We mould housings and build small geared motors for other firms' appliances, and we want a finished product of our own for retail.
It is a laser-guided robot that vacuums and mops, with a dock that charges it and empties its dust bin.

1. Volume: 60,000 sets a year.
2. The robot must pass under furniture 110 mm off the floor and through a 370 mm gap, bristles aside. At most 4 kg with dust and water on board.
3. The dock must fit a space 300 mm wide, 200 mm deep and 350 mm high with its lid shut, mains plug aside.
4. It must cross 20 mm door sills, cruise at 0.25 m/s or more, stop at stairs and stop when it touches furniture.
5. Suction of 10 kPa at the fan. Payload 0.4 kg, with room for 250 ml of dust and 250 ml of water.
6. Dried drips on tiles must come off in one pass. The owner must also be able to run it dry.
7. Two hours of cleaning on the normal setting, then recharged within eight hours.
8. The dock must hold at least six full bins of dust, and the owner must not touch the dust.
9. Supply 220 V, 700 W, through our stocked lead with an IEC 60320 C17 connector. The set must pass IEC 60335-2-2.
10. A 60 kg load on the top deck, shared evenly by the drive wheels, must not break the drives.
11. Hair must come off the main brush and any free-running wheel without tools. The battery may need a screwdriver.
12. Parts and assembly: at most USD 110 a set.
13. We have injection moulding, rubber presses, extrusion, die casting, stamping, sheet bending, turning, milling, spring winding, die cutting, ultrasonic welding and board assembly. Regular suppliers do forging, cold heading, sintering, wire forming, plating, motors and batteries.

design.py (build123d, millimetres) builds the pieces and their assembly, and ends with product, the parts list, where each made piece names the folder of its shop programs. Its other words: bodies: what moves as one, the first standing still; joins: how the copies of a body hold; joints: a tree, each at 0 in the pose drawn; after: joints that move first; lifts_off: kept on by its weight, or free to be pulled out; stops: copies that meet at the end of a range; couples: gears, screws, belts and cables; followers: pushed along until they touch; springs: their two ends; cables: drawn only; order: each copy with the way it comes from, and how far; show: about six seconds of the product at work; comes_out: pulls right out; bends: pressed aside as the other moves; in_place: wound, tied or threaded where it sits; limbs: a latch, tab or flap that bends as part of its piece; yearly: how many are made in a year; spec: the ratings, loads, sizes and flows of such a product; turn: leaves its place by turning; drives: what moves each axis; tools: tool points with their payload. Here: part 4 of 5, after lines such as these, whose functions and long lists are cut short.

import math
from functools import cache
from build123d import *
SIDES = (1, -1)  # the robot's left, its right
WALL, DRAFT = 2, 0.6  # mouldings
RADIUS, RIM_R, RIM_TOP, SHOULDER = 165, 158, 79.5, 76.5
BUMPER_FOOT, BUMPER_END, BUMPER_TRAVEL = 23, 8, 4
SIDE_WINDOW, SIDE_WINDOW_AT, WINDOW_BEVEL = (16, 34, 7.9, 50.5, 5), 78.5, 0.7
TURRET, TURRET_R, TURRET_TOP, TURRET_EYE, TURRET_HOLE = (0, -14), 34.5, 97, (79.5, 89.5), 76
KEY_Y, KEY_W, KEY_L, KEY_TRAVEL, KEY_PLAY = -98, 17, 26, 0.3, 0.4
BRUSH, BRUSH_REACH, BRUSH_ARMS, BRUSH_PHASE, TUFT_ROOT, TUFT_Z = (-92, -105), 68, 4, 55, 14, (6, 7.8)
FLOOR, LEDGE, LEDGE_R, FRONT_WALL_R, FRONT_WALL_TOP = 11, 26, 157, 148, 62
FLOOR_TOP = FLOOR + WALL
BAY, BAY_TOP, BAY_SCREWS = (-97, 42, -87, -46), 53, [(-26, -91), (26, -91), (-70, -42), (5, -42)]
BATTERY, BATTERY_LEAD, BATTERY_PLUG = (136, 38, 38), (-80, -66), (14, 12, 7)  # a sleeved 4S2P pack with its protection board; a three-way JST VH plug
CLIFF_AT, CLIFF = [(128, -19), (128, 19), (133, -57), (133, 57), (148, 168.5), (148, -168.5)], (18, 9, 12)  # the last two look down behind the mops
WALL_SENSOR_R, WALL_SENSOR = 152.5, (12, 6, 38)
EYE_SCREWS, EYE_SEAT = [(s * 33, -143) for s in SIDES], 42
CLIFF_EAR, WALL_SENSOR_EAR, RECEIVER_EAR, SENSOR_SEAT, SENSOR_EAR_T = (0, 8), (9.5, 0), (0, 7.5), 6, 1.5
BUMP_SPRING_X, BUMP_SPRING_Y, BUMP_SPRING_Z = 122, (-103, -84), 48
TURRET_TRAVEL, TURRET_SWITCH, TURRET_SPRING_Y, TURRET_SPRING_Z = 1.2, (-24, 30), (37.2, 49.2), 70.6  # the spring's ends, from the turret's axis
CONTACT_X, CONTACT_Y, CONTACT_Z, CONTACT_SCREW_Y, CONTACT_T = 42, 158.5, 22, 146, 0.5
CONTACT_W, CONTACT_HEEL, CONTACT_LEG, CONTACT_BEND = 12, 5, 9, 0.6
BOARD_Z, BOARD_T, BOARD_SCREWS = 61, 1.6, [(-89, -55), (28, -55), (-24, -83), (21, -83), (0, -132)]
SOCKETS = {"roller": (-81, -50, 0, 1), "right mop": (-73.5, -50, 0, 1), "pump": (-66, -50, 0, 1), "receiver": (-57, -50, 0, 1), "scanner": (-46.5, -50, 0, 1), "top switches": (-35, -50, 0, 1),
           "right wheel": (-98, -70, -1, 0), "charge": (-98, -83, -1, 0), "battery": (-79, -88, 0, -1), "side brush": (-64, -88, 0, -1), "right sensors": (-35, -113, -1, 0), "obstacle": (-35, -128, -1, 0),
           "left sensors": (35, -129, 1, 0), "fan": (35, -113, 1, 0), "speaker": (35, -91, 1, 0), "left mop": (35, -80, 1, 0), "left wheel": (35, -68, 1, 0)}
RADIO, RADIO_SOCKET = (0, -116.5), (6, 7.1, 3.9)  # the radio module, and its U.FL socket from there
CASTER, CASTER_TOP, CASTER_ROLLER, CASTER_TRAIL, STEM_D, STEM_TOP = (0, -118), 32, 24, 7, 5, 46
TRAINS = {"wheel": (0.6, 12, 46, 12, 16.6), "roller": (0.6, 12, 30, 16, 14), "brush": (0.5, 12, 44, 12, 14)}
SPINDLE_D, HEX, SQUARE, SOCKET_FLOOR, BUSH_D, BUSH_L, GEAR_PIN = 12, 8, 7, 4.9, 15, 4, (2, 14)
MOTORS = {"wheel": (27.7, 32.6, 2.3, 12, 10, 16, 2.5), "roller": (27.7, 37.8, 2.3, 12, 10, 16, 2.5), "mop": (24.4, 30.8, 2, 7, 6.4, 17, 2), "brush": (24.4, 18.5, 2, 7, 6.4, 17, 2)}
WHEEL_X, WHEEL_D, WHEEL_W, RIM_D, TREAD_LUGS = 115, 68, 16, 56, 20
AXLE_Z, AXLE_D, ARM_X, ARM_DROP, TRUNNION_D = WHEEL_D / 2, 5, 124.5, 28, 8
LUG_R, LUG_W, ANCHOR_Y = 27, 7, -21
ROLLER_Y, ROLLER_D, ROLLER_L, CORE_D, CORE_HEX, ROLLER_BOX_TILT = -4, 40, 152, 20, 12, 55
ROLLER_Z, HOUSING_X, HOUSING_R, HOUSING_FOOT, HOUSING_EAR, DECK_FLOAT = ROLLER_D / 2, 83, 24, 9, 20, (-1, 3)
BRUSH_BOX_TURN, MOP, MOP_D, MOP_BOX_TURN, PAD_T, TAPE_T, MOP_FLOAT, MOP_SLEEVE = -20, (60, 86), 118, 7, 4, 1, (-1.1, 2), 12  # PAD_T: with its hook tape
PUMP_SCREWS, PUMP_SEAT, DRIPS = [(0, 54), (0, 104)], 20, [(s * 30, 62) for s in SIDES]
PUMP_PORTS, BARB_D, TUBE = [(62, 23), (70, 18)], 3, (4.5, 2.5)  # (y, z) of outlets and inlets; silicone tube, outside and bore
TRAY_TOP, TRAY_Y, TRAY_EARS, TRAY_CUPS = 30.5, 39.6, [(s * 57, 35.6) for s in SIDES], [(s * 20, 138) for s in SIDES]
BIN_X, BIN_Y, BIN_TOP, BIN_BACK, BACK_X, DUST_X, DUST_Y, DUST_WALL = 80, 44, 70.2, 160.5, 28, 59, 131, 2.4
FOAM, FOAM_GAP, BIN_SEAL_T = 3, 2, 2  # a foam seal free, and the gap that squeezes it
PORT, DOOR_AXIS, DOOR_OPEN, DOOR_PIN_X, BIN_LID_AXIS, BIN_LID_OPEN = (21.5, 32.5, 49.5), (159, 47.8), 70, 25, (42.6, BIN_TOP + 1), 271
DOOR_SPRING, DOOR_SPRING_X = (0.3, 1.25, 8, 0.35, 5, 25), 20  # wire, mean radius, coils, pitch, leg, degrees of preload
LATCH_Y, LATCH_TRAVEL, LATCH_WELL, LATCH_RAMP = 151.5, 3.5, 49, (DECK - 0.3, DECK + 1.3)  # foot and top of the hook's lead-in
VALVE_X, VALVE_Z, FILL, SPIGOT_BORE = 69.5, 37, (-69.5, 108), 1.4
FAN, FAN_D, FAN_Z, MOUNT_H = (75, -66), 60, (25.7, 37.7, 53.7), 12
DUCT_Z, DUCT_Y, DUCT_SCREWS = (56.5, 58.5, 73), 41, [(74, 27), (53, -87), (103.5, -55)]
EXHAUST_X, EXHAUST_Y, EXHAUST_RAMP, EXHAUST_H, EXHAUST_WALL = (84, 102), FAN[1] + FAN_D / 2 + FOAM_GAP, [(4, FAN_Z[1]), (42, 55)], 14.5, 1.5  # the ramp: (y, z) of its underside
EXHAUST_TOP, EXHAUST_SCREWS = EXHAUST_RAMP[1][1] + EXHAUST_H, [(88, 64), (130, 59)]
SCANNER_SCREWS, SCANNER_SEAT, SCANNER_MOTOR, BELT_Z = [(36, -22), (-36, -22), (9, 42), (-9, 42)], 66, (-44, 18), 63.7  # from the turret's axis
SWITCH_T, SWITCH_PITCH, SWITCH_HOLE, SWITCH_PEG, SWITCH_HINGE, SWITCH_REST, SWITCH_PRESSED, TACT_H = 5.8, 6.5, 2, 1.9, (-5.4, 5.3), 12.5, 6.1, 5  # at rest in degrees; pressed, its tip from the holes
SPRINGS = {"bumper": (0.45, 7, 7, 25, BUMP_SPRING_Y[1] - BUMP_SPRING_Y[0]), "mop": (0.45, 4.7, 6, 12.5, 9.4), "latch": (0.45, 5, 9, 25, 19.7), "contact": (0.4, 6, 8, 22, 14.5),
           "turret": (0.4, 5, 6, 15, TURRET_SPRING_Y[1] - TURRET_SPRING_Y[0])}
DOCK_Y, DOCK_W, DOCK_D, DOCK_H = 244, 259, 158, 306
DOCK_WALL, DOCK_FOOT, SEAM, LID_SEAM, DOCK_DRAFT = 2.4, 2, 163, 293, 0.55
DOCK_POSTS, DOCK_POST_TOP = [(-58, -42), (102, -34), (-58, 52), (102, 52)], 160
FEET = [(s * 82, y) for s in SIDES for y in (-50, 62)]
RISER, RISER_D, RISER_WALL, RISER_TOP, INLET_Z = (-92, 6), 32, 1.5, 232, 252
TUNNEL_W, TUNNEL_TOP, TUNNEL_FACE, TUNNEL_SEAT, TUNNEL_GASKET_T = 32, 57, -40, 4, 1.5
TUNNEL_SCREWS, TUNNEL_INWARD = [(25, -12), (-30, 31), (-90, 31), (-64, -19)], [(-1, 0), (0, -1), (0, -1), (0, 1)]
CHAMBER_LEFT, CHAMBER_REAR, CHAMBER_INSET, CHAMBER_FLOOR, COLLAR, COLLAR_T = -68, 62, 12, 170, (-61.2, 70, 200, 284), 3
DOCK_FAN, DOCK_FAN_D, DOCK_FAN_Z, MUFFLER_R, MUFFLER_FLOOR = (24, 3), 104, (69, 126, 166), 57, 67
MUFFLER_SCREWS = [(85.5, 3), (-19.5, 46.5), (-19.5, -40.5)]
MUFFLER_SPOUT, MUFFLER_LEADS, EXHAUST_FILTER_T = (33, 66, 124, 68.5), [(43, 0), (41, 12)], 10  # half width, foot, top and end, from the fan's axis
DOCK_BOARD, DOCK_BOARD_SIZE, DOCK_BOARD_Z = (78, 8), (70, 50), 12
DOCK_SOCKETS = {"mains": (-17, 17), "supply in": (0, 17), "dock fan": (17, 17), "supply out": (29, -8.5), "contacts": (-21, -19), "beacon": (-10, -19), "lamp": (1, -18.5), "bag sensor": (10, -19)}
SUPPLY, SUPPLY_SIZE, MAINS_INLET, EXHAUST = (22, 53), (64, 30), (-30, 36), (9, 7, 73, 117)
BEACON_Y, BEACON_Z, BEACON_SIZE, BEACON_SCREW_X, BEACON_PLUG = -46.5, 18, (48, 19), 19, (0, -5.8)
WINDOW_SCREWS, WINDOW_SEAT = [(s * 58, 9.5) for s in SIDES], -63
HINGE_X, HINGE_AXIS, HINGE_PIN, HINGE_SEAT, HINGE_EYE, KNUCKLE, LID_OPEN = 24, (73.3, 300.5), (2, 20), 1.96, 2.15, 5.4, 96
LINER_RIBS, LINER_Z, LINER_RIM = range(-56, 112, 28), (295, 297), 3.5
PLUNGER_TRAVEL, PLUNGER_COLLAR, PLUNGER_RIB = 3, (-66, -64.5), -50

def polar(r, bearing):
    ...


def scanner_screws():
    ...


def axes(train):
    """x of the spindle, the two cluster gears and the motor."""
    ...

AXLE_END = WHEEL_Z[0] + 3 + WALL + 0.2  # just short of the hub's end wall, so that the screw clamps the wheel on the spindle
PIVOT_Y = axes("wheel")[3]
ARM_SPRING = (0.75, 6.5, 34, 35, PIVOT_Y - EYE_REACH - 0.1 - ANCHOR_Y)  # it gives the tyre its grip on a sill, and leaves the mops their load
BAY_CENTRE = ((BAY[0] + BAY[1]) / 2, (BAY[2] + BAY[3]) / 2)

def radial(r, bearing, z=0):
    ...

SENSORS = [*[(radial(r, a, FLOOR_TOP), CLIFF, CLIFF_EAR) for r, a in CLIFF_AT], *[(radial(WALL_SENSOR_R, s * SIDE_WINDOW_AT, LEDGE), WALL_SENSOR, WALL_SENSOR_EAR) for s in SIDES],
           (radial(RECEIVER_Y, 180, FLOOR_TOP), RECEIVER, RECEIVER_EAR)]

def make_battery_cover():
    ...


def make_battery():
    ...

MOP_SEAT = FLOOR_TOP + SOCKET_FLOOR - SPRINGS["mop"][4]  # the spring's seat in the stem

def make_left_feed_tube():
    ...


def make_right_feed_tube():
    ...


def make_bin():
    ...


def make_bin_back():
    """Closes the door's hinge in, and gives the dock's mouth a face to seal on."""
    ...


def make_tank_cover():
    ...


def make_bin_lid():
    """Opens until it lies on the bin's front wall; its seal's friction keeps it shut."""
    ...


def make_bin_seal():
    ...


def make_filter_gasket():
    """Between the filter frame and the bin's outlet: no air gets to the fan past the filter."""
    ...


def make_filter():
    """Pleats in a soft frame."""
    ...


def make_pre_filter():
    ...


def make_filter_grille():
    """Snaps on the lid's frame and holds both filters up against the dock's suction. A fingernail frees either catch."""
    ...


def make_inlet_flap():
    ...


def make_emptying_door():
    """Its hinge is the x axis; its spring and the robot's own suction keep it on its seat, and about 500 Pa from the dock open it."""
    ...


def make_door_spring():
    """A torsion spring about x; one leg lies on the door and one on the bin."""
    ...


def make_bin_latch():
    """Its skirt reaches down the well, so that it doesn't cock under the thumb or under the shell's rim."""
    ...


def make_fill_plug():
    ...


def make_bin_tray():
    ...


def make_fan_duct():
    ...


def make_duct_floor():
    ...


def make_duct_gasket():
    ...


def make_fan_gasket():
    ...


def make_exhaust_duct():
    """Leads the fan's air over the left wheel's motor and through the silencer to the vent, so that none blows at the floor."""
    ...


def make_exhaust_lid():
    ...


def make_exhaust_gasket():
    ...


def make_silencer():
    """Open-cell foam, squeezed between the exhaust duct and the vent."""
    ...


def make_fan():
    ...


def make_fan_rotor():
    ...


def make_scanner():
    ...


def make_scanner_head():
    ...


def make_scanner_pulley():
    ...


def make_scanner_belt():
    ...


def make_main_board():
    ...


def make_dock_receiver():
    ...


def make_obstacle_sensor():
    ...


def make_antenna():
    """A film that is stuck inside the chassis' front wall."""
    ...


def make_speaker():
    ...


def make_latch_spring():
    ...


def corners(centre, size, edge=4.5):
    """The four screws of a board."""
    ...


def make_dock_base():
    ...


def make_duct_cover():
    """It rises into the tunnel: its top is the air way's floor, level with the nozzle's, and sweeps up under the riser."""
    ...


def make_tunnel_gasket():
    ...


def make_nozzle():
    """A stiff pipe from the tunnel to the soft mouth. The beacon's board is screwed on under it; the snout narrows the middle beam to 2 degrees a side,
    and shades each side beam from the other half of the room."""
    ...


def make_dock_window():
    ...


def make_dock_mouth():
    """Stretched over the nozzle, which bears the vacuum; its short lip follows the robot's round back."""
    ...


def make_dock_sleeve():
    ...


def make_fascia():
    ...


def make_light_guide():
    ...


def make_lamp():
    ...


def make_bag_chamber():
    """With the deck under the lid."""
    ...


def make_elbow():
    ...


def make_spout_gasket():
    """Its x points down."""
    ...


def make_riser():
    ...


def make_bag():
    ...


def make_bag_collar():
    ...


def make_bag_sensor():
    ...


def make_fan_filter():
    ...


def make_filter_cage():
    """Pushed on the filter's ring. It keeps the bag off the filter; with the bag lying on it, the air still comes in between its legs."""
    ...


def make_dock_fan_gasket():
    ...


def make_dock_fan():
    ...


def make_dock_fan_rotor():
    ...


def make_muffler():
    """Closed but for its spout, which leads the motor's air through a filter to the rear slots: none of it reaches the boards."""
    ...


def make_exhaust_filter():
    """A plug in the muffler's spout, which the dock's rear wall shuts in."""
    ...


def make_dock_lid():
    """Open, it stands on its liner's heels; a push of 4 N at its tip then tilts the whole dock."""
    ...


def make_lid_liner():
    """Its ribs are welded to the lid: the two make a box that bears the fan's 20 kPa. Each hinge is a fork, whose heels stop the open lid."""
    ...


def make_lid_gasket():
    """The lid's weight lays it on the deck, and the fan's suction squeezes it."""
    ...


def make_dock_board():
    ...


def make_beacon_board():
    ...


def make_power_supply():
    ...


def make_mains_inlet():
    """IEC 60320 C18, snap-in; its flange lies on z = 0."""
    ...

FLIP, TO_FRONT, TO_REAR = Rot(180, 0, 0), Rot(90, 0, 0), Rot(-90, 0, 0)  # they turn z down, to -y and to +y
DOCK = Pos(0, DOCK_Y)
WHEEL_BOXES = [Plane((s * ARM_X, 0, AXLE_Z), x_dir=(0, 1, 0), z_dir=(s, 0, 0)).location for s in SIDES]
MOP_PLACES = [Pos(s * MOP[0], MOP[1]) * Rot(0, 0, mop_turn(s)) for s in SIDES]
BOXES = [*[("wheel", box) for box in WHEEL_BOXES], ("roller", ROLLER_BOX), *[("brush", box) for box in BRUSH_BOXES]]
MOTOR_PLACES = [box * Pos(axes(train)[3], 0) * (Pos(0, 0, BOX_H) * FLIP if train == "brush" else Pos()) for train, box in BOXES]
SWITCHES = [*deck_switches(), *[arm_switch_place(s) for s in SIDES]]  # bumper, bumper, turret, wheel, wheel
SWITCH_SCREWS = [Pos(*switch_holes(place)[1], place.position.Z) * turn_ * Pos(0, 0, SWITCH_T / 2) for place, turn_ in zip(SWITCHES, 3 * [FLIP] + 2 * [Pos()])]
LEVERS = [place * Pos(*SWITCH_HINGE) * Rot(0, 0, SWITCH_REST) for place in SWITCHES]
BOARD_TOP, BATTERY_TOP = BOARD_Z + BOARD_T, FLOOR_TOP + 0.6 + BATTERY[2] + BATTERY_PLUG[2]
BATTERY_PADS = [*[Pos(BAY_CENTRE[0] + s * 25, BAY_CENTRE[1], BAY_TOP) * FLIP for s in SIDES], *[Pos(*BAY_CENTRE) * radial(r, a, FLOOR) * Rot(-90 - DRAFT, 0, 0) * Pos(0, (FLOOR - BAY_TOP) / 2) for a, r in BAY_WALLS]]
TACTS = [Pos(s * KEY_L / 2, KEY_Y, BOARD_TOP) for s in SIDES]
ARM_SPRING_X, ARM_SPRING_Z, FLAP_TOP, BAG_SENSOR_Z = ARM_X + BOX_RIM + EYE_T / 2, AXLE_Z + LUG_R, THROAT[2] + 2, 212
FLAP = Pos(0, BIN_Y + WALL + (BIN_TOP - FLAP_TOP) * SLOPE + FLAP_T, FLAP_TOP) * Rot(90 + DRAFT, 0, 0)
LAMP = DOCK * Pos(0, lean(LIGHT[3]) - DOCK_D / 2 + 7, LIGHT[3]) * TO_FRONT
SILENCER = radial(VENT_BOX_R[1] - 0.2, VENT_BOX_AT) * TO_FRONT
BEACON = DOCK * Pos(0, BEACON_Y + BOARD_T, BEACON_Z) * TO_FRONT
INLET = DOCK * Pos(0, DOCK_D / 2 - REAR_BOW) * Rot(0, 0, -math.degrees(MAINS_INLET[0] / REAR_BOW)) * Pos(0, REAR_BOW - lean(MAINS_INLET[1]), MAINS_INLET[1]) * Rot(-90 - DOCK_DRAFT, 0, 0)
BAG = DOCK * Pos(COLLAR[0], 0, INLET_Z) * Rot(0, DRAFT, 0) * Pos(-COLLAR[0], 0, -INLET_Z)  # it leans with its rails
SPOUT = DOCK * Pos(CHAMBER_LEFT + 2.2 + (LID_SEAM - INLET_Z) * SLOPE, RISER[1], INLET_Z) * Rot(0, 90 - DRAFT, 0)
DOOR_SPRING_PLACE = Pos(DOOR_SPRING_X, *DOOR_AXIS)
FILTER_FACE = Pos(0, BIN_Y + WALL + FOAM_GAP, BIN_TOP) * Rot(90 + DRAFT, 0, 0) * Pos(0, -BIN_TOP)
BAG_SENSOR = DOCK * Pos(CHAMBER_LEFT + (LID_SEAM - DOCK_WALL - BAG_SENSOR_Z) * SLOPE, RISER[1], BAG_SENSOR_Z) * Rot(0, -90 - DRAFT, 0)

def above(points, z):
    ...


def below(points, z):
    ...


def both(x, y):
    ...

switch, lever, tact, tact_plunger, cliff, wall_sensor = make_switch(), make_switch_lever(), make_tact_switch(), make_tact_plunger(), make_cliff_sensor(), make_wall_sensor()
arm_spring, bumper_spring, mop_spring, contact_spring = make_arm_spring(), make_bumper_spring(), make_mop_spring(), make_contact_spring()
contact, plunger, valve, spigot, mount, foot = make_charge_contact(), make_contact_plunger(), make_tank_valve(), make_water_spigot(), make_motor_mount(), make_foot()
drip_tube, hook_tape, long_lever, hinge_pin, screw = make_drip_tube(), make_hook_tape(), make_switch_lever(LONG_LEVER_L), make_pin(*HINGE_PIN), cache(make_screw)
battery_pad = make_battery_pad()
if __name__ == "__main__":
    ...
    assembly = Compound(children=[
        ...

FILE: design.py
        *[at * screw(2.6, 8) for at in above(PUMP_SCREWS, PUMP_SEAT + WALL)],  # Pump screw
        Pos() * make_left_feed_tube(),  # Left feed tube-1
        Pos() * make_right_feed_tube(),  # Right feed tube-1
        *[Pos(0, DRIPS[0][1]) * Rot(0, 0, a) * drip_tube for a in (0, 180)],  # Drip tube
        # bin, tray, fan and scanner
        Pos() * make_bin_tray(),  # Bin tray-1
        *[at * screw(2.6, 8) for at in above(TRAY_EARS, TRAY_TOP) + above(TRAY_CUPS, TRAY_TOP - 2.6)],  # Tray screw
        *[at * TO_REAR * spigot for at in above(both(VALVE_X, TRAY_Y), VALVE_Z)],  # Water spigot
        Pos() * make_bin(),  # Bin-1
        Pos() * make_bin_back(),  # Bin back-1
        Pos() * make_tank_cover(),  # Tank cover-1
        Pos(*FILL) * make_fill_plug(),  # Fill plug-1
        *[at * TO_REAR * valve for at in above(both(VALVE_X, BIN_Y), VALVE_Z)],  # Tank valve
        Pos() * make_bin_lid(),  # Bin lid-1
        Pos(0, 0, BIN_TOP - BIN_SEAL_T) * make_bin_seal(),  # Bin seal-1
        FILTER_FACE * make_filter_gasket(),  # Filter gasket-1
        Pos() * make_filter(),  # Filter-1
        Pos() * make_pre_filter(),  # Pre-filter-1
        Pos() * make_filter_grille(),  # Filter grille-1
        FLAP * make_inlet_flap(),  # Inlet flap-1
        Pos(0, *DOOR_AXIS) * make_emptying_door(),  # Emptying door-1
        DOOR_SPRING_PLACE * make_door_spring(),  # Door spring-1
        Pos() * make_bin_latch(),  # Bin latch-1
        Pos(0, LATCH_Y, LATCH_WELL) * make_latch_spring(),  # Latch spring-1
        Pos(*FAN) * make_fan(),  # Fan-1
        Pos(*FAN) * make_fan_rotor(),  # Fan rotor-1
        *[at * mount for at in (Pos(*FAN, FAN_Z[0]), DOCK * Pos(*DOCK_FAN, DOCK_FAN_Z[0]))],  # Motor mount
        Pos(*FAN, DUCT_Z[0] - 4) * make_fan_gasket(),  # Fan gasket-1
        Pos() * make_fan_duct(),  # Fan duct-1
        Pos() * make_duct_floor(),  # Duct floor-1
        Pos(0, DUCT_Y + 4) * TO_FRONT * make_duct_gasket(),  # Duct gasket-1
        *[at * screw(2.6, 10) for at in below(DUCT_SCREWS, DUCT_Z[0])],  # Duct screw
        Pos() * make_exhaust_duct(),  # Exhaust duct-1
        Pos() * make_exhaust_lid(),  # Exhaust lid-1
        Pos(sum(EXHAUST_X) / 2, EXHAUST_Y + 0.25, sum(FAN_Z[1:]) / 2) * TO_FRONT * make_exhaust_gasket(),  # Exhaust gasket-1
        SILENCER * make_silencer(),  # Silencer-1
        *[at * screw(2.6, 8) for at in below(EXHAUST_SCREWS, EXHAUST_TOP - WALL)],  # Exhaust screw
        Pos(*TURRET) * make_scanner(),  # Scanner-1
        Pos(*TURRET) * make_scanner_head(),  # Scanner head-1
        Pos(*TURRET) * Pos(*SCANNER_MOTOR) * make_scanner_pulley(),  # Scanner pulley-1
        Pos(*TURRET) * make_scanner_belt(),  # Scanner belt-1
        *[at * screw(2.6, 14) for at in below(scanner_screws(), SCANNER_SEAT - 6)],  # Scanner screw
        # robot: electrics
        Pos(0, 0, BOARD_Z) * make_main_board(),  # Main board-1
        *[at * screw(2.6, 7) for at in above(BOARD_SCREWS, BOARD_TOP)],  # Board screw
        *[at * tact for at in TACTS],  # Key switch
        *[at * tact_plunger for at in TACTS],  # Key switch plunger
        Pos(*BAY_CENTRE, FLOOR_TOP + 0.6) * make_battery(),  # Battery-1
        *[at * battery_pad for at in BATTERY_PADS],  # Battery pad
        Pos() * make_battery_cover(),  # Battery cover-1
        *[at * screw(2.6, 8) for at in below(BAY_SCREWS, FLOOR + 2.6)],  # Cover screw
        *[at * switch for at in SWITCHES[:2]],  # Bump switch
        *[at * long_lever for at in LEVERS[:2]],  # Bump switch lever
        *[at * switch for at in SWITCHES[2:]],  # Switch
        *[at * lever for at in LEVERS[2:]],  # Switch lever
        *[at * screw(1.7, 9.5) for at in SWITCH_SCREWS],  # Switch screw
        *[at * cliff for at, *_ in SENSORS[:6]],  # Cliff sensor
        *[at * wall_sensor for at, *_ in SENSORS[6:8]],  # Wall sensor
        SENSORS[8][0] * make_dock_receiver(),  # Dock receiver-1
        *[at * Pos(*ear, SENSOR_SEAT + SENSOR_EAR_T) * screw(2.2, 6.5) for at, _, ear in SENSORS],  # Small sensor screw
        Pos() * make_obstacle_sensor(),  # Obstacle sensor-1
        *[at * screw(2.6, 8) for at in above(EYE_SCREWS, EYE_SEAT + WALL)],  # Sensor screw
        Pos(*FAN, FLOOR_TOP) * make_speaker(),  # Speaker-1
        Pos() * make_antenna(),  # Antenna-1
        *[at * contact for at in above(both(CONTACT_X, CONTACT_SCREW_Y), LEDGE)],  # Charge contact
        *[at * screw(2.2, 6.5) for at in above(both(CONTACT_X, CONTACT_SCREW_Y), LEDGE + CONTACT_T)],  # Contact screw
        # dock: base
        DOCK * make_dock_base(),  # Dock base-1
        *[DOCK * at * foot for at in above(FEET, DOCK_FOOT)],  # Foot
        DOCK * make_duct_cover(),  # Duct cover-1
        DOCK * Pos(0, 0, DOCK_FOOT + WALL) * make_tunnel_gasket(),  # Tunnel gasket-1
        *[DOCK * at * screw(2.6, 8) for at in below(TUNNEL_SCREWS, DOCK_FOOT + 2.6)],  # Duct cover screw
        DOCK * make_dock_window(),  # Dock window-1
        *[DOCK * Pos(x, WINDOW_SEAT - WALL, z) * TO_FRONT * screw(2.6, 8) for x, z in WINDOW_SCREWS],  # Window screw
        DOCK * make_nozzle(),  # Nozzle-1
        DOCK * make_dock_mouth(),  # Dock mouth-1
        *[at * TO_REAR * plunger for at in above(both(CONTACT_X, CONTACT_Y), CONTACT_Z)],  # Contact plunger
        *[DOCK * at * TO_REAR * contact_spring for at in above(both(CONTACT_X, PLUNGER_COLLAR[1]), CONTACT_Z)],  # Contact spring
        DOCK * Pos(*DOCK_BOARD, DOCK_BOARD_Z) * make_dock_board(),  # Dock board-1
        DOCK * Pos(*SUPPLY, DOCK_BOARD_Z) * make_power_supply(),  # Power supply-1
        *[DOCK * at * screw(2.6, 8) for at in above(corners(DOCK_BOARD, DOCK_BOARD_SIZE) + corners(SUPPLY, SUPPLY_SIZE), DOCK_BOARD_Z + BOARD_T)],  # Dock board screw
        BEACON * make_beacon_board(),  # Beacon board-1
        *[BEACON * at * screw(2.6, 8) for at in below(both(BEACON_SCREW_X, 0), 0)],  # Beacon screw
        INLET * make_mains_inlet(),  # Mains inlet-1
        DOCK * Pos(*RISER, TUNNEL_TOP) * make_riser(),  # Riser-1
        # dock: top
        DOCK * make_dock_sleeve(),  # Dock sleeve-1
        DOCK * make_fascia(),  # Fascia-1
        DOCK * make_light_guide(),  # Light guide-1
        LAMP * make_lamp(),  # Lamp-1
        DOCK * make_bag_chamber(),  # Bag chamber-1
        *[DOCK * at * screw(2.9, 9.5) for at in below(DOCK_POSTS, DOCK_POST_TOP - DOCK_WALL)],  # Post screw
        DOCK * Pos(*RISER) * make_elbow(),  # Elbow-1
        SPOUT * make_spout_gasket(),  # Spout gasket-1
        BAG * make_bag(),  # Bag-1
        BAG * make_bag_collar(),  # Bag collar-1
        BAG_SENSOR * make_bag_sensor(),  # Bag sensor-1
        DOCK * Pos(*DOCK_FAN, CHAMBER_FLOOR + DOCK_WALL) * make_fan_filter(),  # Fan filter-1
        DOCK * Pos(*DOCK_FAN) * make_filter_cage(),  # Filter cage-1
        DOCK * Pos(*DOCK_FAN, CHAMBER_FLOOR - 6) * make_dock_fan_gasket(),  # Dock fan gasket-1
        DOCK * Pos(*DOCK_FAN) * make_dock_fan(),  # Dock fan-1
        DOCK * Pos(*DOCK_FAN) * make_dock_fan_rotor(),  # Dock fan rotor-1
        DOCK * Pos(*DOCK_FAN) * make_muffler(),  # Muffler-1
        DOCK * Pos(DOCK_FAN[0], DOCK_FAN[1] + MUFFLER_SPOUT[3] + 3.8) * TO_FRONT * make_exhaust_filter(),  # Exhaust filter-1
        *[DOCK * at * screw(2.9, 9.5) for at in below(MUFFLER_SCREWS, DOCK_POST_TOP - DOCK_WALL)],  # Muffler screw
        DOCK * make_dock_lid(),  # Dock lid-1
        DOCK * make_lid_liner(),  # Lid liner-1
        DOCK * Pos(0, 0, LINER_Z[0] - FOAM) * make_lid_gasket(),  # Lid gasket-1
        *[DOCK * Pos(s * (HINGE_X - HINGE_PIN[1] / 2), *HINGE_AXIS) * Rot(0, s * 90, 0) * hinge_pin for s in SIDES],  # Hinge pin
    ])


# ---------------------------------------------------------------- wiring
PLUS, MINUS, SIGNAL, LIVE, NEUTRAL = "#c0281e rubber", "black rubber", "#d9d9d4 rubber", "#6b4423 rubber", "#2f5fb3 rubber"

def lead(d, finish, start, *points, on="robot", to=None):
    """A cable from a plug (point, direction) in easy curves through its points; the last may lie on another body."""
    points = [Vector(p) for p in (start[0], *points)]
    steps = [(b - a) / (b - a).length ** 2 for a, b in zip(points, points[1:])]
    ways = [Vector(start[1]), *[a + b for a, b in zip(steps, steps[1:])], steps[-1]]
    bodies = [on] * len(steps) + [to or on]
    return {"d": d, "finish": finish, "through": [[body, [round(v, 2) for v in p], [round(v, 3) for v in w.normalized()]] for body, p, w in zip(bodies, points, ways)]}


def through_muffler(k):
    """Straight up through one of the two holes in the muffler's floor."""
    return [point(DOCK * Pos(*DOCK_FAN), *MUFFLER_LEADS[k], MUFFLER_FLOOR + z) for z in (-9, 7)]


def dock_lead(*cable, **more):
    return lead(*cable, on="dock", **more)


def socket(name, aside=0):
    x, y, u, v = SOCKETS[name]
    return (x - v * aside, y + u * aside, BOARD_TOP + 1.5), (u, v, 0)


def dock_socket(name, aside=0):
    x, y = DOCK_SOCKETS[name]
    return (DOCK_BOARD[0] + x + aside, DOCK_Y + DOCK_BOARD[1] + y, DOCK_BOARD_Z + BOARD_T + 1), (0, 0, 1)


def point(place, x=0, y=0, z=0):
    return [round(v, 3) for v in (place * Pos(x, y, z)).position]


def motor_tag(k, side):
    return point(MOTOR_PLACES[k], side * 9.7, 0, -MOTORS[("roller", "brush", "mop", "mop")[k - 2]][1] - 3.5)


def scanner_plug():
    return point(Pos(*TURRET) * Pos(*SCANNER_MOTOR), *polar(13, -90), BELT_Z - 4)


def battery_plug(aside):
    return point(Pos(*BATTERY_LEAD), BATTERY_PLUG[0] / 2, aside, BATTERY_TOP - 2)


def radio_socket():
    return point(Pos(*RADIO, BOARD_TOP), *RADIO_SOCKET), (1, 0, 0)


def encoder_plug(k, aside):
    return point(MOTOR_PLACES[k], aside, SIDES[k] * 11.5, -MOTORS["wheel"][1] - 3.5)


def switch_tag(k, side):
    return point(SWITCHES[k], side * 5.08, -5)


def cliff_plug(k):
    return point(SENSORS[k][0], -math.copysign(6, CLIFF_AT[k][1]), CLIFF[1] / 2, CLIFF[2] - 2.5)


def wall_plug(side):
    return point(radial(WALL_SENSOR_R, side * SIDE_WINDOW_AT, LEDGE), 0, WALL_SENSOR[1] / 2, WALL_SENSOR[2] - 5)


# ---------------------------------------------------------------- product
X, Y, Z = [1, 0, 0], [0, 1, 0], [0, 0, 1]
FRONT, UNDER = [0, -1, 0], [0, 0, -1]
HANDS, DRIVES = ("left", "right"), ("left wheel", "right wheel", "roller", "side brush", "left mop", "right mop")
WHITE, BLACK, GREY, DARK, NATURAL = "#f4f4f4 plastic", "#1d1d1f plastic", "#8d9094 plastic", "#121214 plastic", "#ece7d6 plastic"


def copies(name, count=1, first=1):
    return [f"{name}-{k}" for k in range(first, first + count)]


def ones(*names):
    return [f"{name}-1" for name in names]


def way(place, sense=1):
    """The direction of a place's z."""
    return [round(sense * v, 6) for v in Plane(place).z_dir]


def made(material, finish, *names, **more):
    return {name: {"folder": name.lower().replace(" ", "_").replace("-", "_"), "material": material, "finish": finish, **more} for name in names}


def bought(what, *names, **more):
    return {name: {"bought": what, **more} for name in names}


def unit(what, **parts):
    """A bought unit; each part with its grams and finish."""
    return {name.replace("_", " "): {"bought": what, "grams": grams, "finish": finish} for name, (grams, finish) in parts.items()}


def motor_threads(kind):
    *_, pitch, thread = MOTORS[kind]
    return [{"male": False, "d": thread, "pitch": 0.45 if thread > 2 else 0.4, "from": [0, k * pitch / 2, 0], "to": [0, k * pitch / 2, -4]} for k in SIDES]


def put(what, side=Z, travel=40, **more):
    return {"put": [what] if isinstance(what, str) else what, "from": side, "travel": travel, **more}


def group(name, first, *steps):
    return {"group": name, "steps": [{"put": [first] if isinstance(first, str) else first}, *steps]}


def hinge(name, on, at, axis, **more):
    return {"name": name, "type": "hinge", "on": on, "moves": name, "at": at, "axis": axis, **more}


def slide(name, on, at, axis, low, high, **more):
    return {"name": name, "type": "slide", "on": on, "moves": name, "at": at, "axis": axis, "range": [low, high], **more}


def stop(joint, at, *between):
    return {"joint": joint, "at": at, "between": list(between)}


def gear_set(k):
    """The copies in the k-th gearbox."""
    train, motor = BOXES[k][0].capitalize(), ("Wheel", "Wheel", "Roller", "Brush", "Mop", "Mop")[k]
    n, m, large = (1, 2, 1, 1, 2, 3)[k], (1, 2, 1, 1, 1, 2)[k], k < 3
    return {"tub": f"Wheel arm-{n}" if k < 2 else f"{train} gearbox-{n}", "lid": f"{HANDS[k].capitalize()} arm lid-1" if k < 2 else f"{train} gearbox lid-{n}",
            "bush": f"Bush-{k + 1}", "pins": copies("Gear pin", 2, 2 * k + 1), "spindle": f"{train} spindle-{n}", "clusters": copies(f"{train} cluster", 2, 2 * n - 1),
            "pinion": f"{'Drive' if large else 'Brush'} pinion-{k % 3 + 1}", "screws": copies("Motor screw" if large else "Small motor screw", 2, 2 * (k % 3) + 1),
            "stator": [f"{motor} motor-{m}"] + [f"Encoder board-{m}"] * (k < 2), "rotor": [f"{motor} motor shaft-{m}"] + [f"Encoder magnet-{m}"] * (k < 2)}


GEAR_SETS = [gear_set(k) for k in range(len(BOXES))]
CARRIERS = ("left arm", "right arm", "deck", "robot", "robot", "robot")


def casing(k):
    g = GEAR_SETS[k]
    return [g["tub"], g["lid"], g["bush"], *g["pins"], *g["stator"], *g["screws"]]


def gearbox_steps(k):
    g, (train, box), name = GEAR_SETS[k], BOXES[k], DRIVES[k]
    up, down = way(box), way(box, -1)
    inside, outside = (down, up) if train == "brush" else (up, down)
    motor = [put(g["stator"] + g["rotor"], outside), put(g["screws"], inside), put(g["pinion"], inside)]
    gears = [put(g["bush"], up), put(g["pins"], up), put(g["spindle"], up), *[put(f"Wheel axle-{k + 1}", up)] * (k < 2), *[put(gear, up) for gear in g["clusters"]]]
    if train == "brush":
        return [group(f"{name} lid", g["lid"], *motor), group(f"{name} gearbox", g["tub"], *gears, put(f"@{name} lid", up))]
    return [group(f"{name} gearbox", g["tub"], *motor, *gears, put(g["lid"], up))]


def wheel_steps(k):
    name, box = DRIVES[k], WHEEL_BOXES[k]
    return [group(f"{name} rim", f"Wheel-{k + 1}", put(f"Tyre-{k + 1}", way(box))),
            group(f"{name} module", f"@{name} gearbox", put(copies("Arm screw", 3, 3 * k + 1), way(box)), put(f"@{name} rim", way(box, -1)), put(f"Wheel screw-{k + 1}", way(box, -1)))]


def stages(k):
    """From the spindle back to the motor."""
    g, (_, pinion_teeth, large, small, _) = GEAR_SETS[k], TRAINS[BOXES[k][0]]
    joints, wheels = [DRIVES[k] + tail for tail in ("", " second gear", " first gear", " motor")], [g["spindle"], *g["clusters"], g["pinion"]]
    return [{"follows": joints[i + 1], "drive": joints[i], "ratio": -large / teeth_, "between": [wheels[i + 1], wheels[i]]} for i, teeth_ in enumerate((small, small, pinion_teeth))]


ROLLER_PARTS = [*ones("Roller core", "Roller drive end", "Roller idle end", "Roller pin", "Bearing inner ring"), *copies("Roller blade", 2), *copies("Bristle row", 2)]
OUTPUTS = [*[[f"Wheel-{n}", f"Tyre-{n}", f"Wheel axle-{n}", f"Wheel screw-{n}"] for n in (1, 2)], ROLLER_PARTS, ["Side brush-1", "Brush arms-1", "Hub screw-1", *copies("Brush tuft", BRUSH_ARMS)], *[[f"Mop sleeve-{n}", f"Mop screw-{n}"] for n in (1, 2)]]
RATINGS = [(0.2, 0.5, 510), (0.2, 0.5, 510), (0.06, 0.17, 7200), (0.04, 0.2, 1080), (0.12, 0.3, 1080), (0.12, 0.3, 1080)]  # N m rated, N m at the board's current limit, degrees a second
AWAY, VEER, BIN_OUT = 300, 90, 220
ROLLED, VEERED = math.degrees(AWAY / AXLE_Z), VEER * WHEEL_X / AXLE_Z

product = {
    "name": "Robot vacuum and mop with self-emptying dock",
    "yearly": 60000,
    "pieces": {
        **made("ABS", WHITE, "Top shell", "Bumper", "Bumper strip", "Key", "Fascia", "Dock lid"),
        **made("ABS V0", WHITE, "Dock base", "Dock sleeve"),
        **made("PC-ABS", WHITE, "Turret guard"),
        **made("PC", "#e4e5e7 plastic", "Top plate"),
        **made("PC", DARK, "Front window", "Side window", "Dock window"),
        **made("PC", "clear", "Bin", "Tank cover", "Bin lid", "Duct cover"),
        **made("PC", GREY, "Bin back"),
        **made("acrylic", "#9a9da1 plastic", "Light guide"),
        **made("ABS", BLACK, "Chassis", "Battery cover", "Left hood", "Right hood", "Wheel arm", "Fan duct", "Duct floor", "Exhaust duct", "Exhaust lid", "Nozzle"),
        **made("PA6", BLACK, "Roller gearbox lid", "Brush gearbox lid"),
        **made("ABS", GREY, "Bin tray", "Wheel", "Roller guard", "Roller core", "Mop disc", "Emptying door", "Filter grille", "Elbow", "Filter cage", "Lid liner"),
        **made("ABS V0", GREY, "Bag chamber"),
        **made("PP V0", BLACK, "Muffler"),
        **made("PVC", GREY, "Riser"),
        **made("PA6-GF30", BLACK, "Roller housing", "Roller gearbox", "Brush gearbox", "Left arm lid", "Right arm lid"),
        **made("PA6", NATURAL, "Wheel cluster", "Roller cluster", "Brush cluster"),
        **made("PA6", "#55575a plastic", "Side brush"),
        **made("acetal (POM)", WHITE, "Drive pinion", "Brush pinion", "Wheel spindle", "Roller spindle", "Brush spindle", "Water spigot", "Caster roller"),
        **made("acetal (POM)", GREY, "Caster fork", "Roller drive end", "Roller idle end", "Bearing block", "Bin latch"),
        **made("rubber EPDM", "black rubber", "Tyre", "Bellows", "Motor mount", "Dock mouth", "Guard lip", "Roller blade", "Inlet flap"),
        **made("rubber EPDM", "#5a5c5f rubber", "Bumper bead"),
        **made("rubber NR", "#e6e6e6 rubber", "Brush arms"),
        **made("silicone", "#c9ccd0 rubber", "Fill plug"),
        **made("foam", "#2b2b2d rubber", "Battery pad", "Fan gasket", "Duct gasket", "Bin seal", "Filter gasket", "Pre-filter", "Fan filter", "Dock fan gasket", "Spout gasket", "Lid gasket",
               "Exhaust gasket", "Silencer", "Tunnel gasket", "Exhaust filter"),
        **made("felt", "#b9bec6 rubber", "Mop pad"),
        **made("fabric", "#e6e6e6 rubber", "Hook tape"),
        **made("aluminium 5052-H32", "aluminium", "Turret cap"),
        **made("brass C260", "nickel", "Charge contact", "Contact plunger"),
        **made("cold-heading steel C10C", "zinc steel", "Caster stem"),
        **made("cold-heading steel C10C", "zinc steel", "Wheel axle", threads=[{"male": False, "d": 2.5, "pitch": 0.45, "from": [0, 0, AXLE_END], "to": [0, 0, AXLE_END + 5]}]),  # turned from cold-drawn bar
        **made("spring steel", "zinc steel", "Arm spring", "Bumper spring"),
        **made("stainless steel 304", "stainless steel", "Mop spring", "Latch spring", "Turret spring", "Contact spring", "Door spring"),
        **made("FR4", "#1c6b3a plastic", "Main board", "Dock board", "Beacon board"),
        **bought("TAPPING 1.7x9.5", "Switch screw"),
        **bought("TAPPING 2.2x6.5", "Strip screw", "Arm screw", "Contact screw", "Small sensor screw"),
        **bought("TAPPING 2.2x9.5", "Hub screw"),
        **bought("TAPPING 2.2x19", "Mop screw"),
        **bought("TAPPING 2.6x7", "Board screw"),
        **bought("TAPPING 2.6x8", "Hood screw", "Deck screw", "Pump screw", "Tray screw", "Cover screw", "Sensor screw", "Duct cover screw", "Dock board screw", "Beacon screw", "Exhaust screw", "Window screw"),
        **bought("TAPPING 2.6x10", "Brush gearbox screw", "Duct screw"),
        **bought("TAPPING 2.6x14", "Scanner screw"),
        **bought("TAPPING 2.6x22", "Roller gearbox screw"),
        **bought("TAPPING 2.9x9.5", "Shell screw", "Post screw", "Muffler screw"),
        **bought("ISO7045 M2.5x5", "Motor screw"),  # the motors' and wheels' screws come with a locking patch
        **bought("ISO7045 M2.5x6", "Wheel screw"),
        **bought("ISO7045 M2x4", "Small motor screw"),
        **bought("ISO2338 2x14", "Gear pin"),
        **bought("knurled pin 2 x 20, knurl 2.2 over 4", "Hinge pin", material="stainless steel 304", finish="stainless steel", grams=0.5),
        **bought("plain pin 3 x 24", "Caster axle", material="stainless steel 304", finish="stainless steel", grams=1.3),
        **bought("knurled pin 3 x 12, knurl 3.25 over 6", "Roller pin", material="stainless steel 304", finish="stainless steel", grams=0.7),
        **bought("ISO7089 M3", "Deck washer"),
        **bought("DIN6799 4", "Caster clip"),
        **bought("BEARING 623", "Bearing inner ring", "Bearing outer ring"),
        **bought("LED 3", "Lamp"),
        **bought("FOOT 12x2", "Foot"),
        **bought("sintered bronze bush 12 x 15 x 4", "Bush", material="sintered bronze", finish="bronze", grams=1.7),
        **bought("round spacer 3.2 x 12, bore 2.4, brass", "Mop sleeve", material="brass C260", finish="brass", grams=0.4),
        **bought("silicone cross-slit valve with grommet, for a 6 hole and a 3 spigot", "Tank valve", material="silicone", finish="#c9ccd0 rubber", grams=0.25),
        **bought("silicone tube 2.5 x 4.5", "Left feed tube", "Right feed tube", "Drip tube", material="silicone", finish="#d8dbde rubber", tube=TUBE[0]),
        **bought("nylon bristle tuft, 0.15 filament", "Brush tuft", material="PA6", finish="#4a4c4f plastic", grams=0.3, flexible=True),
        **bought("nylon bristle strip, 152 long, 9 high", "Bristle row", material="PA6", finish=GREY, grams=4),
        **unit("brushed DC motor 365, 14.4 V, 6000 rpm, 8 W, knurled shaft, with eight-pole Hall encoder", Wheel_motor=(62, "zinc steel"), Wheel_motor_shaft=(1.6, "steel"), Encoder_board=(3, "#1c6b3a paint"), Encoder_magnet=(2, BLACK)),
        **unit("brushed DC motor 385, 14.4 V, 11000 rpm, 15 W, knurled shaft", Roller_motor=(74, "zinc steel"), Roller_motor_shaft=(1.6, "steel")),
        **unit("brushed DC motor 310, 14.4 V, 9000 rpm, 2 W, knurled shaft", Brush_motor=(27, "zinc steel"), Brush_motor_shaft=(0.6, "steel")),
        **unit("brushed DC motor 370, 14.4 V, 9000 rpm, 5 W, knurled shaft", Mop_motor=(50, "zinc steel"), Mop_motor_shaft=(0.9, "steel")),
        **unit("brushless suction motor with impeller, volute and driver, 14.4 V, 55 W, 10 kPa", Fan=(85, BLACK), Fan_rotor=(25, GREY)),
        **unit("universal vacuum motor with fan impeller, 220 V, 690 W, with thermal cut-out and thermal fuse", Dock_fan=(560, "zinc steel"), Dock_fan_rotor=(260, "aluminium")),
        **unit("360 degree laser distance scanner with belt motor, 5 V, 2 W, 300 rpm", Scanner=(95, BLACK), Scanner_head=(70, DARK), Scanner_pulley=(0.4, WHITE), Scanner_belt=(0.5, "black rubber")),
        **unit("lever microswitch, 12.8 x 6.5, 3 A", Switch=(0.7, BLACK), Switch_lever=(0.1, "stainless steel")),
        **unit("microswitch with a long leaf lever, 12.8 x 6.5, 3 A, trips at half of its 4 mm travel", Bump_switch=(0.7, BLACK), Bump_switch_lever=(0.15, "stainless steel")),
        **unit("surface-mount tact switch, 6 square, 5 high, 0.3 travel", Key_switch=(0.25, BLACK), Key_switch_plunger=(0.05, BLACK)),
        **unit("lithium-ion pack 4S2P 18650, 14.4 V, 5 Ah, with 10 A fuse, protection, balancing, thermistor and 10 A plug", Battery=(392, "#2a62b8 plastic")),
        **unit("twin-channel micro peristaltic pump with barbed ports, 5 V, 1 W", Pump=(22, WHITE)),
        **unit("infrared cliff sensor, 3.3 V", Cliff_sensor=(2, DARK)),
        **unit("infrared wall distance sensor, 3.3 V", Wall_sensor=(4, DARK)),
        **unit("infrared obstacle sensor, 3.3 V", Obstacle_sensor=(14, DARK)),
        **unit("twin infrared receiver, 38 kHz, 3.3 V", Dock_receiver=(2, DARK)),
        **unit("self-adhesive film antenna, 2.4 GHz, with coaxial lead and U.FL plug", Antenna=(1, BLACK)),
        **unit("mylar loudspeaker, 28 across, 8 ohm, 1 W", Speaker=(6, BLACK)),
        **bought("pleated HEPA filter H12 in a soft frame, 81 x 43 x 8", "Filter", material="felt", finish=WHITE, grams=9),
        **unit("open-frame power supply, 220 V to 19 V, 1.3 A", Power_supply=(45, "#c9a227 plastic")),
        **unit("IEC 60320 C18 inlet, snap-in for a 2.4 panel, 10 A, 250 V", Mains_inlet=(10, BLACK)),
        **unit("reed switch module, 0.5 A", Bag_sensor=(2, BLACK)),
        **unit("nonwoven dust bag, 2 litres, with card collar and magnet", Bag=(18, "#f1efe8 paint"), Bag_collar=(9, "#c8b48c paint")),
    },
    "bodies": {
        "dock": ["Dock base-1"],
        "robot": [*ones("Chassis", "Top shell", "Top plate", "Turret spring", "Left hood", "Right hood", "Pump", "Bin tray", "Fan", "Motor mount", "Fan gasket", "Fan duct", "Duct floor", "Duct gasket", "Scanner",
                        "Scanner belt", "Main board", "Battery", "Battery cover", "Obstacle sensor", "Dock receiver", "Speaker", "Antenna", "Left feed tube", "Right feed tube",
                        "Exhaust duct", "Exhaust lid", "Exhaust gasket", "Silencer"),
                  *[copy for name, count in (("Shell screw", 6), ("Bumper spring", 2), ("Brush gearbox screw", 9), ("Hood screw", 6), ("Arm spring", 2), ("Deck washer", 4), ("Deck screw", 4), ("Pump screw", 2), ("Tray screw", 4),
                                             ("Water spigot", 2), ("Drip tube", 2), ("Duct screw", 3), ("Scanner screw", 4), ("Board screw", 5), ("Key switch", 2), ("Cover screw", 4), ("Bump switch", 2), ("Switch", 3), ("Cliff sensor", 6), ("Wall sensor", 2),
                                             ("Sensor screw", 2), ("Small sensor screw", 9), ("Switch screw", 5), ("Exhaust screw", 2), ("Battery pad", 6), ("Charge contact", 2), ("Contact screw", 2)) for copy in copies(name, count)],
                  *casing(3), *casing(4), *casing(5)],
        "bumper": [*ones("Bumper", "Bumper bead", "Front window", "Bumper strip"), *copies("Side window", 2), *copies("Strip screw", 6)],
        "deck": [*ones("Roller housing", "Roller guard", "Guard lip", "Bellows", "Bearing block", "Bearing outer ring"), *casing(2), *copies("Roller gearbox screw", 2)],
        "turret": ones("Turret guard", "Turret cap"),
        "turret switch": ["Switch lever-1"],
        "caster": ones("Caster fork", "Caster stem", "Caster clip", "Caster axle"),
        "caster roller": ["Caster roller-1"],
        "bin": [*ones("Bin", "Bin back", "Tank cover", "Fill plug", "Inlet flap", "Latch spring", "Door spring"), *copies("Tank valve", 2)],
        "bin lid": ones("Bin lid", "Bin seal", "Filter gasket", "Filter", "Pre-filter", "Filter grille"),
        "bin latch": ["Bin latch-1"],
        "emptying door": ["Emptying door-1"],
        "fan": ["Fan rotor-1"],
        "scanner": ["Scanner head-1"],
        "scanner motor": ["Scanner pulley-1"],
        "dock fan": ["Dock fan rotor-1"],
        "dock lid": [*ones("Dock lid", "Lid liner", "Lid gasket"), *copies("Hinge pin", 2)],
        **{name + tail: parts for name, g, output in zip(DRIVES, GEAR_SETS, OUTPUTS)
           for tail, parts in (("", [g["spindle"], *output]), (" second gear", g["clusters"][:1]), (" first gear", g["clusters"][1:]), (" motor", [g["pinion"], *g["rotor"]]))},
        **{f"{hand} {name}": parts for n, hand in enumerate(HANDS, 1)
           for name, parts in (("arm", [*casing(n - 1), *copies("Arm screw", 3, 3 * n - 2)]), ("mop float", [f"Mop disc-{n}", f"Hook tape-{n}", f"Mop pad-{n}", f"Mop spring-{n}"]), ("key", [f"Key-{n}", f"Key switch plunger-{n}"]),
                               ("bump switch", [f"Bump switch lever-{n}"]), ("drop switch", [f"Switch lever-{n + 1}"]), ("contact", [f"Contact plunger-{n}"]))},
    },
    "joins": [
        *[[f"{a}-1", f"{b}-1", "glue"] for a, b in (("Top plate", "Top shell"), ("Turret cap", "Turret guard"), ("Bumper bead", "Bumper"), ("Front window", "Bumper"), ("Guard lip", "Roller guard"), ("Inlet flap", "Bin"),
                                                    ("Speaker", "Chassis"), ("Fan gasket", "Duct floor"), ("Duct gasket", "Fan duct"), ("Fascia", "Dock sleeve"), ("Light guide", "Dock sleeve"), ("Lamp", "Light guide"),
                                                    ("Elbow", "Bag chamber"), ("Bag sensor", "Bag chamber"), ("Dock fan gasket", "Bag chamber"), ("Spout gasket", "Bag chamber"), ("Lid gasket", "Lid liner"),
                                                    ("Bin seal", "Bin lid"), ("Filter gasket", "Bin lid"), ("Brush arms", "Side brush"), ("Exhaust gasket", "Exhaust duct"), ("Silencer", "Exhaust duct"), ("Antenna", "Chassis"),
                                                    ("Nozzle", "Dock base"), ("Tunnel gasket", "Duct cover"))],
        *[[f"{a}-1", f"{b}-1", "press"] for a, b in (("Caster stem", "Caster fork"), ("Bellows", "Roller housing"), ("Roller drive end", "Roller core"), ("Roller idle end", "Roller core"),
                                                     ("Roller pin", "Roller idle end"), ("Bearing inner ring", "Roller pin"), ("Bearing outer ring", "Bearing block"), ("Fill plug", "Tank cover"), ("Filter", "Bin lid"),
                                                     ("Pre-filter", "Bin lid"), ("Motor mount", "Chassis"), ("Fan", "Motor mount"), ("Dock mouth", "Nozzle"), ("Fan filter", "Bag chamber"), ("Filter cage", "Bag chamber"),
                                                     ("Exhaust filter", "Muffler"))],
        ["Tank cover-1", "Bin-1", "weld"], ["Bin back-1", "Bin-1", "weld"], ["Lid liner-1", "Dock lid-1", "weld"], ["Exhaust lid-1", "Exhaust duct-1", "weld"],
        ["Roller guard-1", "Roller housing-1", "snap"], ["Dock window-1", "Dock base-1", "snap"], ["Mains inlet-1", "Dock base-1", "snap"], ["Filter grille-1", "Bin lid-1", "snap"], ["Caster axle-1", "Caster fork-1", "snap"],
        ["Motor mount-2", "Muffler-1", "press"], ["Dock fan-1", "Motor mount-2", "press"], ["Bag collar-1", "Bag chamber-1", "rests"],
        *[join for n, hand in enumerate(HANDS, 1) for join in (
            [f"Side window-{n}", "Bumper-1", "glue"], [f"Tyre-{n}", f"Wheel-{n}", "press"], [f"Wheel axle-{n}", f"Wheel spindle-{n}", "press"], [f"Roller blade-{n}", "Roller core-1", "press"], [f"Bristle row-{n}", "Roller core-1", "glue"],
            [f"Hook tape-{n}", f"Mop disc-{n}", "glue"], [f"Mop pad-{n}", f"Hook tape-{n}", "glue"],
            [f"Water spigot-{n}", "Bin tray-1", "press"], [f"Tank valve-{n}", "Bin-1", "press"], [f"Key switch-{n}", "Main board-1", "solder"], [f"Hinge pin-{n}", "Lid liner-1", "press"],
            *[[f"Drip tube-{n}", barb, "press"] for barb in ("Pump-1", "Chassis-1")], *[[f"{hand.capitalize()} feed tube-1", barb, "press"] for barb in ("Pump-1", f"Water spigot-{n}")])],
        *[[pad_, "Chassis-1", "glue"] for pad_ in copies("Battery pad", 6)],
        *[join for n in range(1, 5) for join in ([f"Brush tuft-{n}", "Brush arms-1", "glue"], [f"Foot-{n}", "Dock base-1", "glue"])],
        *[join for g in GEAR_SETS for join in ([g["pinion"], g["rotor"][0], "press"], [g["bush"], g["tub"], "press"])],
    ],
    "joints": [
        {"name": "drive", "type": "turn-slide", "on": "dock", "moves": "robot", "at": [0, 0, 0], "axis": FRONT, "about": Z, "range": {"slide": [0, AWAY], "turn": [-180, 180]}, "after": {"drive.slide": AWAY}, "comes_out": True, "lifts_off": True},
        slide("bumper", "robot", [0, -RADIUS, BUMP_SPRING_Z], Y, 0, BUMPER_TRAVEL),  # a knock off centre also skews it a little, which tells left from right
        slide("turret", "robot", [*TURRET, SCANNER_SEAT], Y, 0, TURRET_TRAVEL),
        hinge("turret switch", "robot", point(LEVERS[2]), way(LEVERS[2]), range=[2 - SWITCH_REST, 0]),
        slide("deck", "robot", [0, ROLLER_Y, HOUSING_EAR], Z, *DECK_FLOAT, holds_by="load", lifted=True),
        hinge("caster", "robot", [*CASTER, CASTER_TOP], Z),
        hinge("caster roller", "caster", [CASTER[0], CASTER[1] + CASTER_TRAIL, CASTER_ROLLER / 2], X),
        *[hinge(f"{hand} arm", "robot", [s * ARM_X, PIVOT_Y, AXLE_Z], X, range=[0, ARM_DROP], lifted=True) for s, hand in zip(SIDES, HANDS)],
        *[hinge(name + tail, on, point(box, x), X if k < 3 else Z) for k, (name, on, (train, box)) in enumerate(zip(DRIVES, CARRIERS, BOXES)) for tail, x in zip(("", " second gear", " first gear", " motor"), axes(train))],
        *[joint for k, (s, hand) in enumerate(zip(SIDES, HANDS)) for joint in (
            slide(f"{hand} mop float", f"{hand} mop", point(MOP_PLACES[k], z=FLOOR), Z, *MOP_FLOAT, lifted=True),
            slide(f"{hand} key", "robot", point(TACTS[k]), UNDER, -KEY_PLAY, KEY_TRAVEL),
            hinge(f"{hand} bump switch", "robot", point(LEVERS[k]), way(LEVERS[k]), range=[2 - SWITCH_REST, 0]),
            hinge(f"{hand} drop switch", "robot", point(LEVERS[k + 3]), way(LEVERS[k + 3]), range=[2 - SWITCH_REST, 0]),
            slide(f"{hand} contact", "dock", [s * CONTACT_X, CONTACT_Y, CONTACT_Z], FRONT, 0, PLUNGER_TRAVEL))],
        hinge("fan", "robot", [*FAN, FAN_Z[1]], Z),
        hinge("scanner", "robot", [*TURRET, BELT_Z], Z),
        hinge("scanner motor", "robot", point(Pos(*TURRET), *SCANNER_MOTOR, BELT_Z), Z),
        slide("bin", "robot", [0, BIN_BACK, TRAY_TOP], Y, 0, BIN_OUT, comes_out=True, after={"bin latch": LATCH_TRAVEL, "drive.slide": AWAY}),
        slide("bin latch", "bin", [0, LATCH_Y, BIN_TOP], UNDER, 0, LATCH_TRAVEL),
        hinge("bin lid", "bin", [0, *BIN_LID_AXIS], X, range=[0, BIN_LID_OPEN], holds_by=["Bin seal-1", "Bin-1"], after={"bin latch": LATCH_TRAVEL, "drive.slide": AWAY, "bin": BIN_OUT}),
        hinge("emptying door", "bin", [0, *DOOR_AXIS], X, range=[0, DOOR_OPEN], holds_by="load"),
        hinge("dock fan", "dock", point(DOCK, *DOCK_FAN, DOCK_FAN_Z[1]), Z),
        hinge("dock lid", "dock", point(DOCK, 0, *HINGE_AXIS), [-1, 0, 0], range=[0, LID_OPEN], holds_by="hand"),
    ],
    "stops": [
        stop("bumper", 0, "Bumper strip-1", "Chassis-1"), stop("bumper", BUMPER_TRAVEL, "Bumper-1", "Chassis-1"),
        stop("turret", 0, "Turret guard-1", "Top shell-1"), stop("turret", TURRET_TRAVEL, "Turret guard-1", "Top shell-1"),
        stop("deck", DECK_FLOAT[0], "Roller housing-1", "Chassis-1"), stop("deck", DECK_FLOAT[1], "Roller housing-1", "Deck washer-1"),
        stop("bin lid", 0, "Bin lid-1", "Bin-1"), stop("bin lid", BIN_LID_OPEN, "Bin lid-1", "Bin-1"), stop("emptying door", 0, "Emptying door-1", "Bin-1"),
        stop("bin", 0, "Bin-1", "Bin tray-1"), stop("bin latch", 0, "Bin latch-1", "Tank cover-1"), stop("bin latch", LATCH_TRAVEL, "Bin latch-1", "Bin-1"),
        stop("dock lid", 0, "Lid liner-1", "Bag chamber-1"), stop("dock lid", LID_OPEN, "Lid liner-1", "Bag chamber-1"),
        *[s for n, hand in enumerate(HANDS, 1) for s in (
            stop(f"{hand} arm", 0, f"Wheel arm-{n}", f"{hand.capitalize()} hood-1"), stop(f"{hand} arm", ARM_DROP, f"{hand.capitalize()} arm lid-1", f"{hand.capitalize()} hood-1"),
            stop(f"{hand} mop float", MOP_FLOAT[0], f"Mop disc-{n}", f"Mop screw-{n}"), stop(f"{hand} mop float", MOP_FLOAT[1], f"Mop disc-{n}", f"Brush spindle-{n + 1}"),
            stop(f"{hand} key", -KEY_PLAY, f"Key-{n}", "Top plate-1"), stop(f"{hand} key", KEY_TRAVEL, f"Key switch plunger-{n}", f"Key switch-{n}"),
            stop(f"{hand} contact", PLUNGER_TRAVEL, f"Contact plunger-{n}", "Dock window-1"))],
    ],
    "couples": [*[couple for k in range(len(BOXES)) for couple in stages(k)],
                {"follows": "scanner motor", "drive": "scanner", "between": ["Scanner pulley-1", "Scanner head-1"], "belt": "Scanner belt-1"}],
    "followers": [{"joint": "turret switch", "between": ["Switch lever-1", "Turret guard-1"], "toward": 1}] + [follower for n, hand in enumerate(HANDS, 1) for follower in (
        {"joint": f"{hand} bump switch", "between": [f"Bump switch lever-{n}", "Bumper-1"], "toward": 1},
        {"joint": f"{hand} drop switch", "between": [f"Switch lever-{n + 1}", f"{hand.capitalize()} arm lid-1"], "toward": 1},
        {"joint": f"{hand} contact", "between": [f"Contact plunger-{n}", f"Charge contact-{n}"], "toward": 1})],
    "limbs": [{"name": "inlet flap", "of": "Inlet flap-1", "box": [[-30, -20, -1], [30, -3, 2]], "at": point(FLAP, y=-3), "axis": X, "range": [0, 70]}],
    "bends": [["Bellows-1", "Bin-1"]],  # the bin presses the rubber folds back as it slides home
    "springs": [
        {"copy": "Latch spring-1", "from": ["bin", [0, LATCH_Y, LATCH_WELL]], "to": ["bin latch", [0, LATCH_Y, LATCH_WELL + SPRINGS["latch"][4]]]},
        {"copy": "Turret spring-1", "from": ["turret", point(Pos(*TURRET), 0, TURRET_SPRING_Y[0], TURRET_SPRING_Z)], "to": ["robot", point(Pos(*TURRET), 0, TURRET_SPRING_Y[1], TURRET_SPRING_Z)]},
        {"copy": "Door spring-1", "from": ["emptying door", point(DOOR_SPRING_PLACE, 0, DOOR_SPRING[1], -DOOR_SPRING[4])], "to": ["bin", point(DOOR_SPRING_PLACE, DOOR_SPRING[2] * DOOR_SPRING[3], DOOR_SPRING[1], DOOR_SPRING[4])]},
        *[spring for n, (s, hand) in enumerate(zip(SIDES, HANDS), 1) for spring in (
            {"copy": f"Bumper spring-{n}", "from": ["bumper", [s * BUMP_SPRING_X, BUMP_SPRING_Y[0], BUMP_SPRING_Z]], "to": ["robot", [s * BUMP_SPRING_X, BUMP_SPRING_Y[1], BUMP_SPRING_Z]]},
            {"copy": f"Arm spring-{n}", "from": ["robot", [s * ARM_SPRING_X, ANCHOR_Y, ARM_SPRING_Z]], "to": [f"{hand} arm", [s * ARM_SPRING_X, ANCHOR_Y + ARM_SPRING[4], ARM_SPRING_Z]]},
            {"copy": f"Mop spring-{n}", "from": [f"{hand} mop float", [s * MOP[0], MOP[1], MOP_SEAT]], "to": [f"{hand} mop", [s * MOP[0], MOP[1], FLOOR_TOP + SOCKET_FLOOR]]},
            {"copy": f"Contact spring-{n}", "from": [f"{hand} contact", point(DOCK, s * CONTACT_X, PLUNGER_COLLAR[1], CONTACT_Z)], "to": ["dock", point(DOCK, s * CONTACT_X, PLUNGER_RIB, CONTACT_Z)]})],
    ],
    "drives": [
        *[{"joint": name, "by": [g["stator"][0], g["rotor"][0]], "rated": rated, "peak": peak, "speed": speed, "brake": False} for name, g, (rated, peak, speed) in zip(DRIVES, GEAR_SETS, RATINGS)],
        {"joint": "scanner", "by": ["Scanner-1", "Scanner pulley-1"], "rated": 0.004, "peak": 0.015, "speed": 1800, "brake": False},
        {"joint": "fan", "by": ["Fan-1", "Fan rotor-1"], "rated": 0.014, "peak": 0.03, "speed": 180000, "brake": False},
        {"joint": "dock fan", "by": ["Dock fan-1", "Dock fan rotor-1"], "rated": 0.15, "peak": 0.6, "speed": 180000, "brake": False},
    ],
    "tools": [{"on": "Bin-1", "at": [0, 90, TRAY_TOP + WALL], "payload_kg": 0.4}],
    # Rails of the robot: the pack gives 14.4 V, 6.3 A (10 A peak, with its own fuse and protection) through the main switch, which the power key or the dock starts and the controller holds on;
    #   a step-down converter 5 V, 3 A; a regulator 3.3 V, 0.8 A. The dock's 19 V feeds the logic and a charger of its own: 1 A up to 16.8 V, ended by current, time or the pack's thermistor.
    #   14.4 V: wheel motors from two H-bridges (limited to 0.64 A each, which spares the gears), with encoder and drop switch on the same plug; roller (cut off at 2 A), side brush and mops (cut off at 0.6 A each) from low-side switches
    #   with shunts and PTC fuses; the fan (3.8 A) has its own driver and takes a speed signal. 5 V: scanner (serial line), pump (low-side switch), speaker (amplifier).
    #   3.3 V: cliff, wall and obstacle sensors on analogue inputs; receiver, bump and turret switches and keys on digital ones; radio, with its antenna on the front wall. A key or a dropped wheel stops all drives. No drive has a brake.
    # Rails of the dock: 220 V, 3.15 A, through a 5 A fuse to the power supply and, by a relay, to the fan; 19 V, 1.3 A, to the relay and, by a transistor that is off while the fan runs, to the contacts; 5 V, 0.1 A, to controller, beacon, lamp and bag sensor.
    #   The three mains sockets are keyed, each for its own lead.
    "cables": [
        # battery: plus, thermistor and minus, with 60 of slack under the board; charging contacts
        lead(1.8, PLUS, socket("battery", -4), (-67, -97, 59), (-53, -91, 58), (-32, -72, 58), (-63, -65, 58), battery_plug(4)),
        lead(1, SIGNAL, socket("battery"), (-48, -90, 60), (-29, -71, 57), (-68, -67, 57), battery_plug(0)),
        lead(1.8, MINUS, socket("battery", 4), (-72, -98, 66), (-56, -98, 58), (-40, -72, 57), (-61, -56, 58), (-69, -66, 59), battery_plug(-4)),
        lead(1.3, PLUS, socket("charge", -2), (-91, -19, 70), (-73, 41, 19), (-45, 66, 22), (-CONTACT_X, CONTACT_SCREW_Y - CONTACT_HEEL, LEDGE)),
        lead(1.3, MINUS, socket("charge", 2), (-103, -23, 70), (-85, 22, 35), (19, 119, 27), (CONTACT_X, CONTACT_SCREW_Y - CONTACT_HEEL, LEDGE)),
        # wheels: motor and encoder (four cores in one sleeve), which pass the fork on the hood, then the drop switches
        lead(1.3, PLUS, socket("left wheel", -5), (50, -34, 52), (73, 9, 47), (84, 20, 43), encoder_plug(0, -3), to="left arm"),
        lead(1.3, MINUS, socket("left wheel", -3), (42, -63, 63), (43, -55, 60), (71, 8, 49), (86, 28, 45), (89, 46, 48), encoder_plug(0, 0), to="left arm"),
        lead(1.3, SIGNAL, socket("left wheel", 0), (37, -34, 54), (68, 16, 48), (82, 24, 46), (90, 46, 49), encoder_plug(0, 3), to="left arm"),
        lead(1.3, PLUS, socket("right wheel", -5), (-102, -39, 65), (-101, -24, 66), (-89, 32, 44), encoder_plug(1, -3), to="right arm"),
        lead(1.3, MINUS, socket("right wheel", -3), (-101, -32, 60), (-101, -18, 62), (-97, 22, 44), (-85, 47, 48), encoder_plug(1, 0), to="right arm"),
        lead(1.3, SIGNAL, socket("right wheel", 0), (-98, -5, 65), (-89, 34, 48), (-90, 44, 49), encoder_plug(1, 3), to="right arm"),
        lead(1, SIGNAL, socket("left wheel", 3), (46, -33, 56), (80, -6, 54), (108, 27, 67), switch_tag(3, 0)),

        lead(1, SIGNAL, socket("left wheel", 5), (41, -54, 62), (41, -42, 58), (67, -8, 54), (92, 14, 60), (97, 21, 65), switch_tag(3, -1)),
        lead(1, SIGNAL, socket("right wheel", 3), (-100, -45, 59), (-101, 19, 61), (-103, 30, 63), (-113, 32, 62), switch_tag(4, 0)),
        lead(1, SIGNAL, socket("right wheel", 5), (-103, -44, 70), (-101, 3, 72), (-109, 21, 72), (-120, 33, 64), switch_tag(4, -1)),
        # roller, side brush, mops; the right mop's leads are crossed, so that the pads turn against each other
        lead(1.3, PLUS, socket("roller", -1), (-80, -48, 64), (-44, -41, 54), motor_tag(2, -1), to="deck"),
        lead(1.3, MINUS, socket("roller", 1), (-81, -46, 64), (-47, -43, 66), motor_tag(2, 1), to="deck"),
        lead(1.3, PLUS, socket("side brush", -1), (-64, -101, 64), motor_tag(3, -1)),
        lead(1.3, MINUS, socket("side brush", 1), (-62, -95, 64), motor_tag(3, 1)),
        lead(1.3, PLUS, socket("left mop", -1), (49, -8, 54), (81, 32, 49), motor_tag(4, -1)),
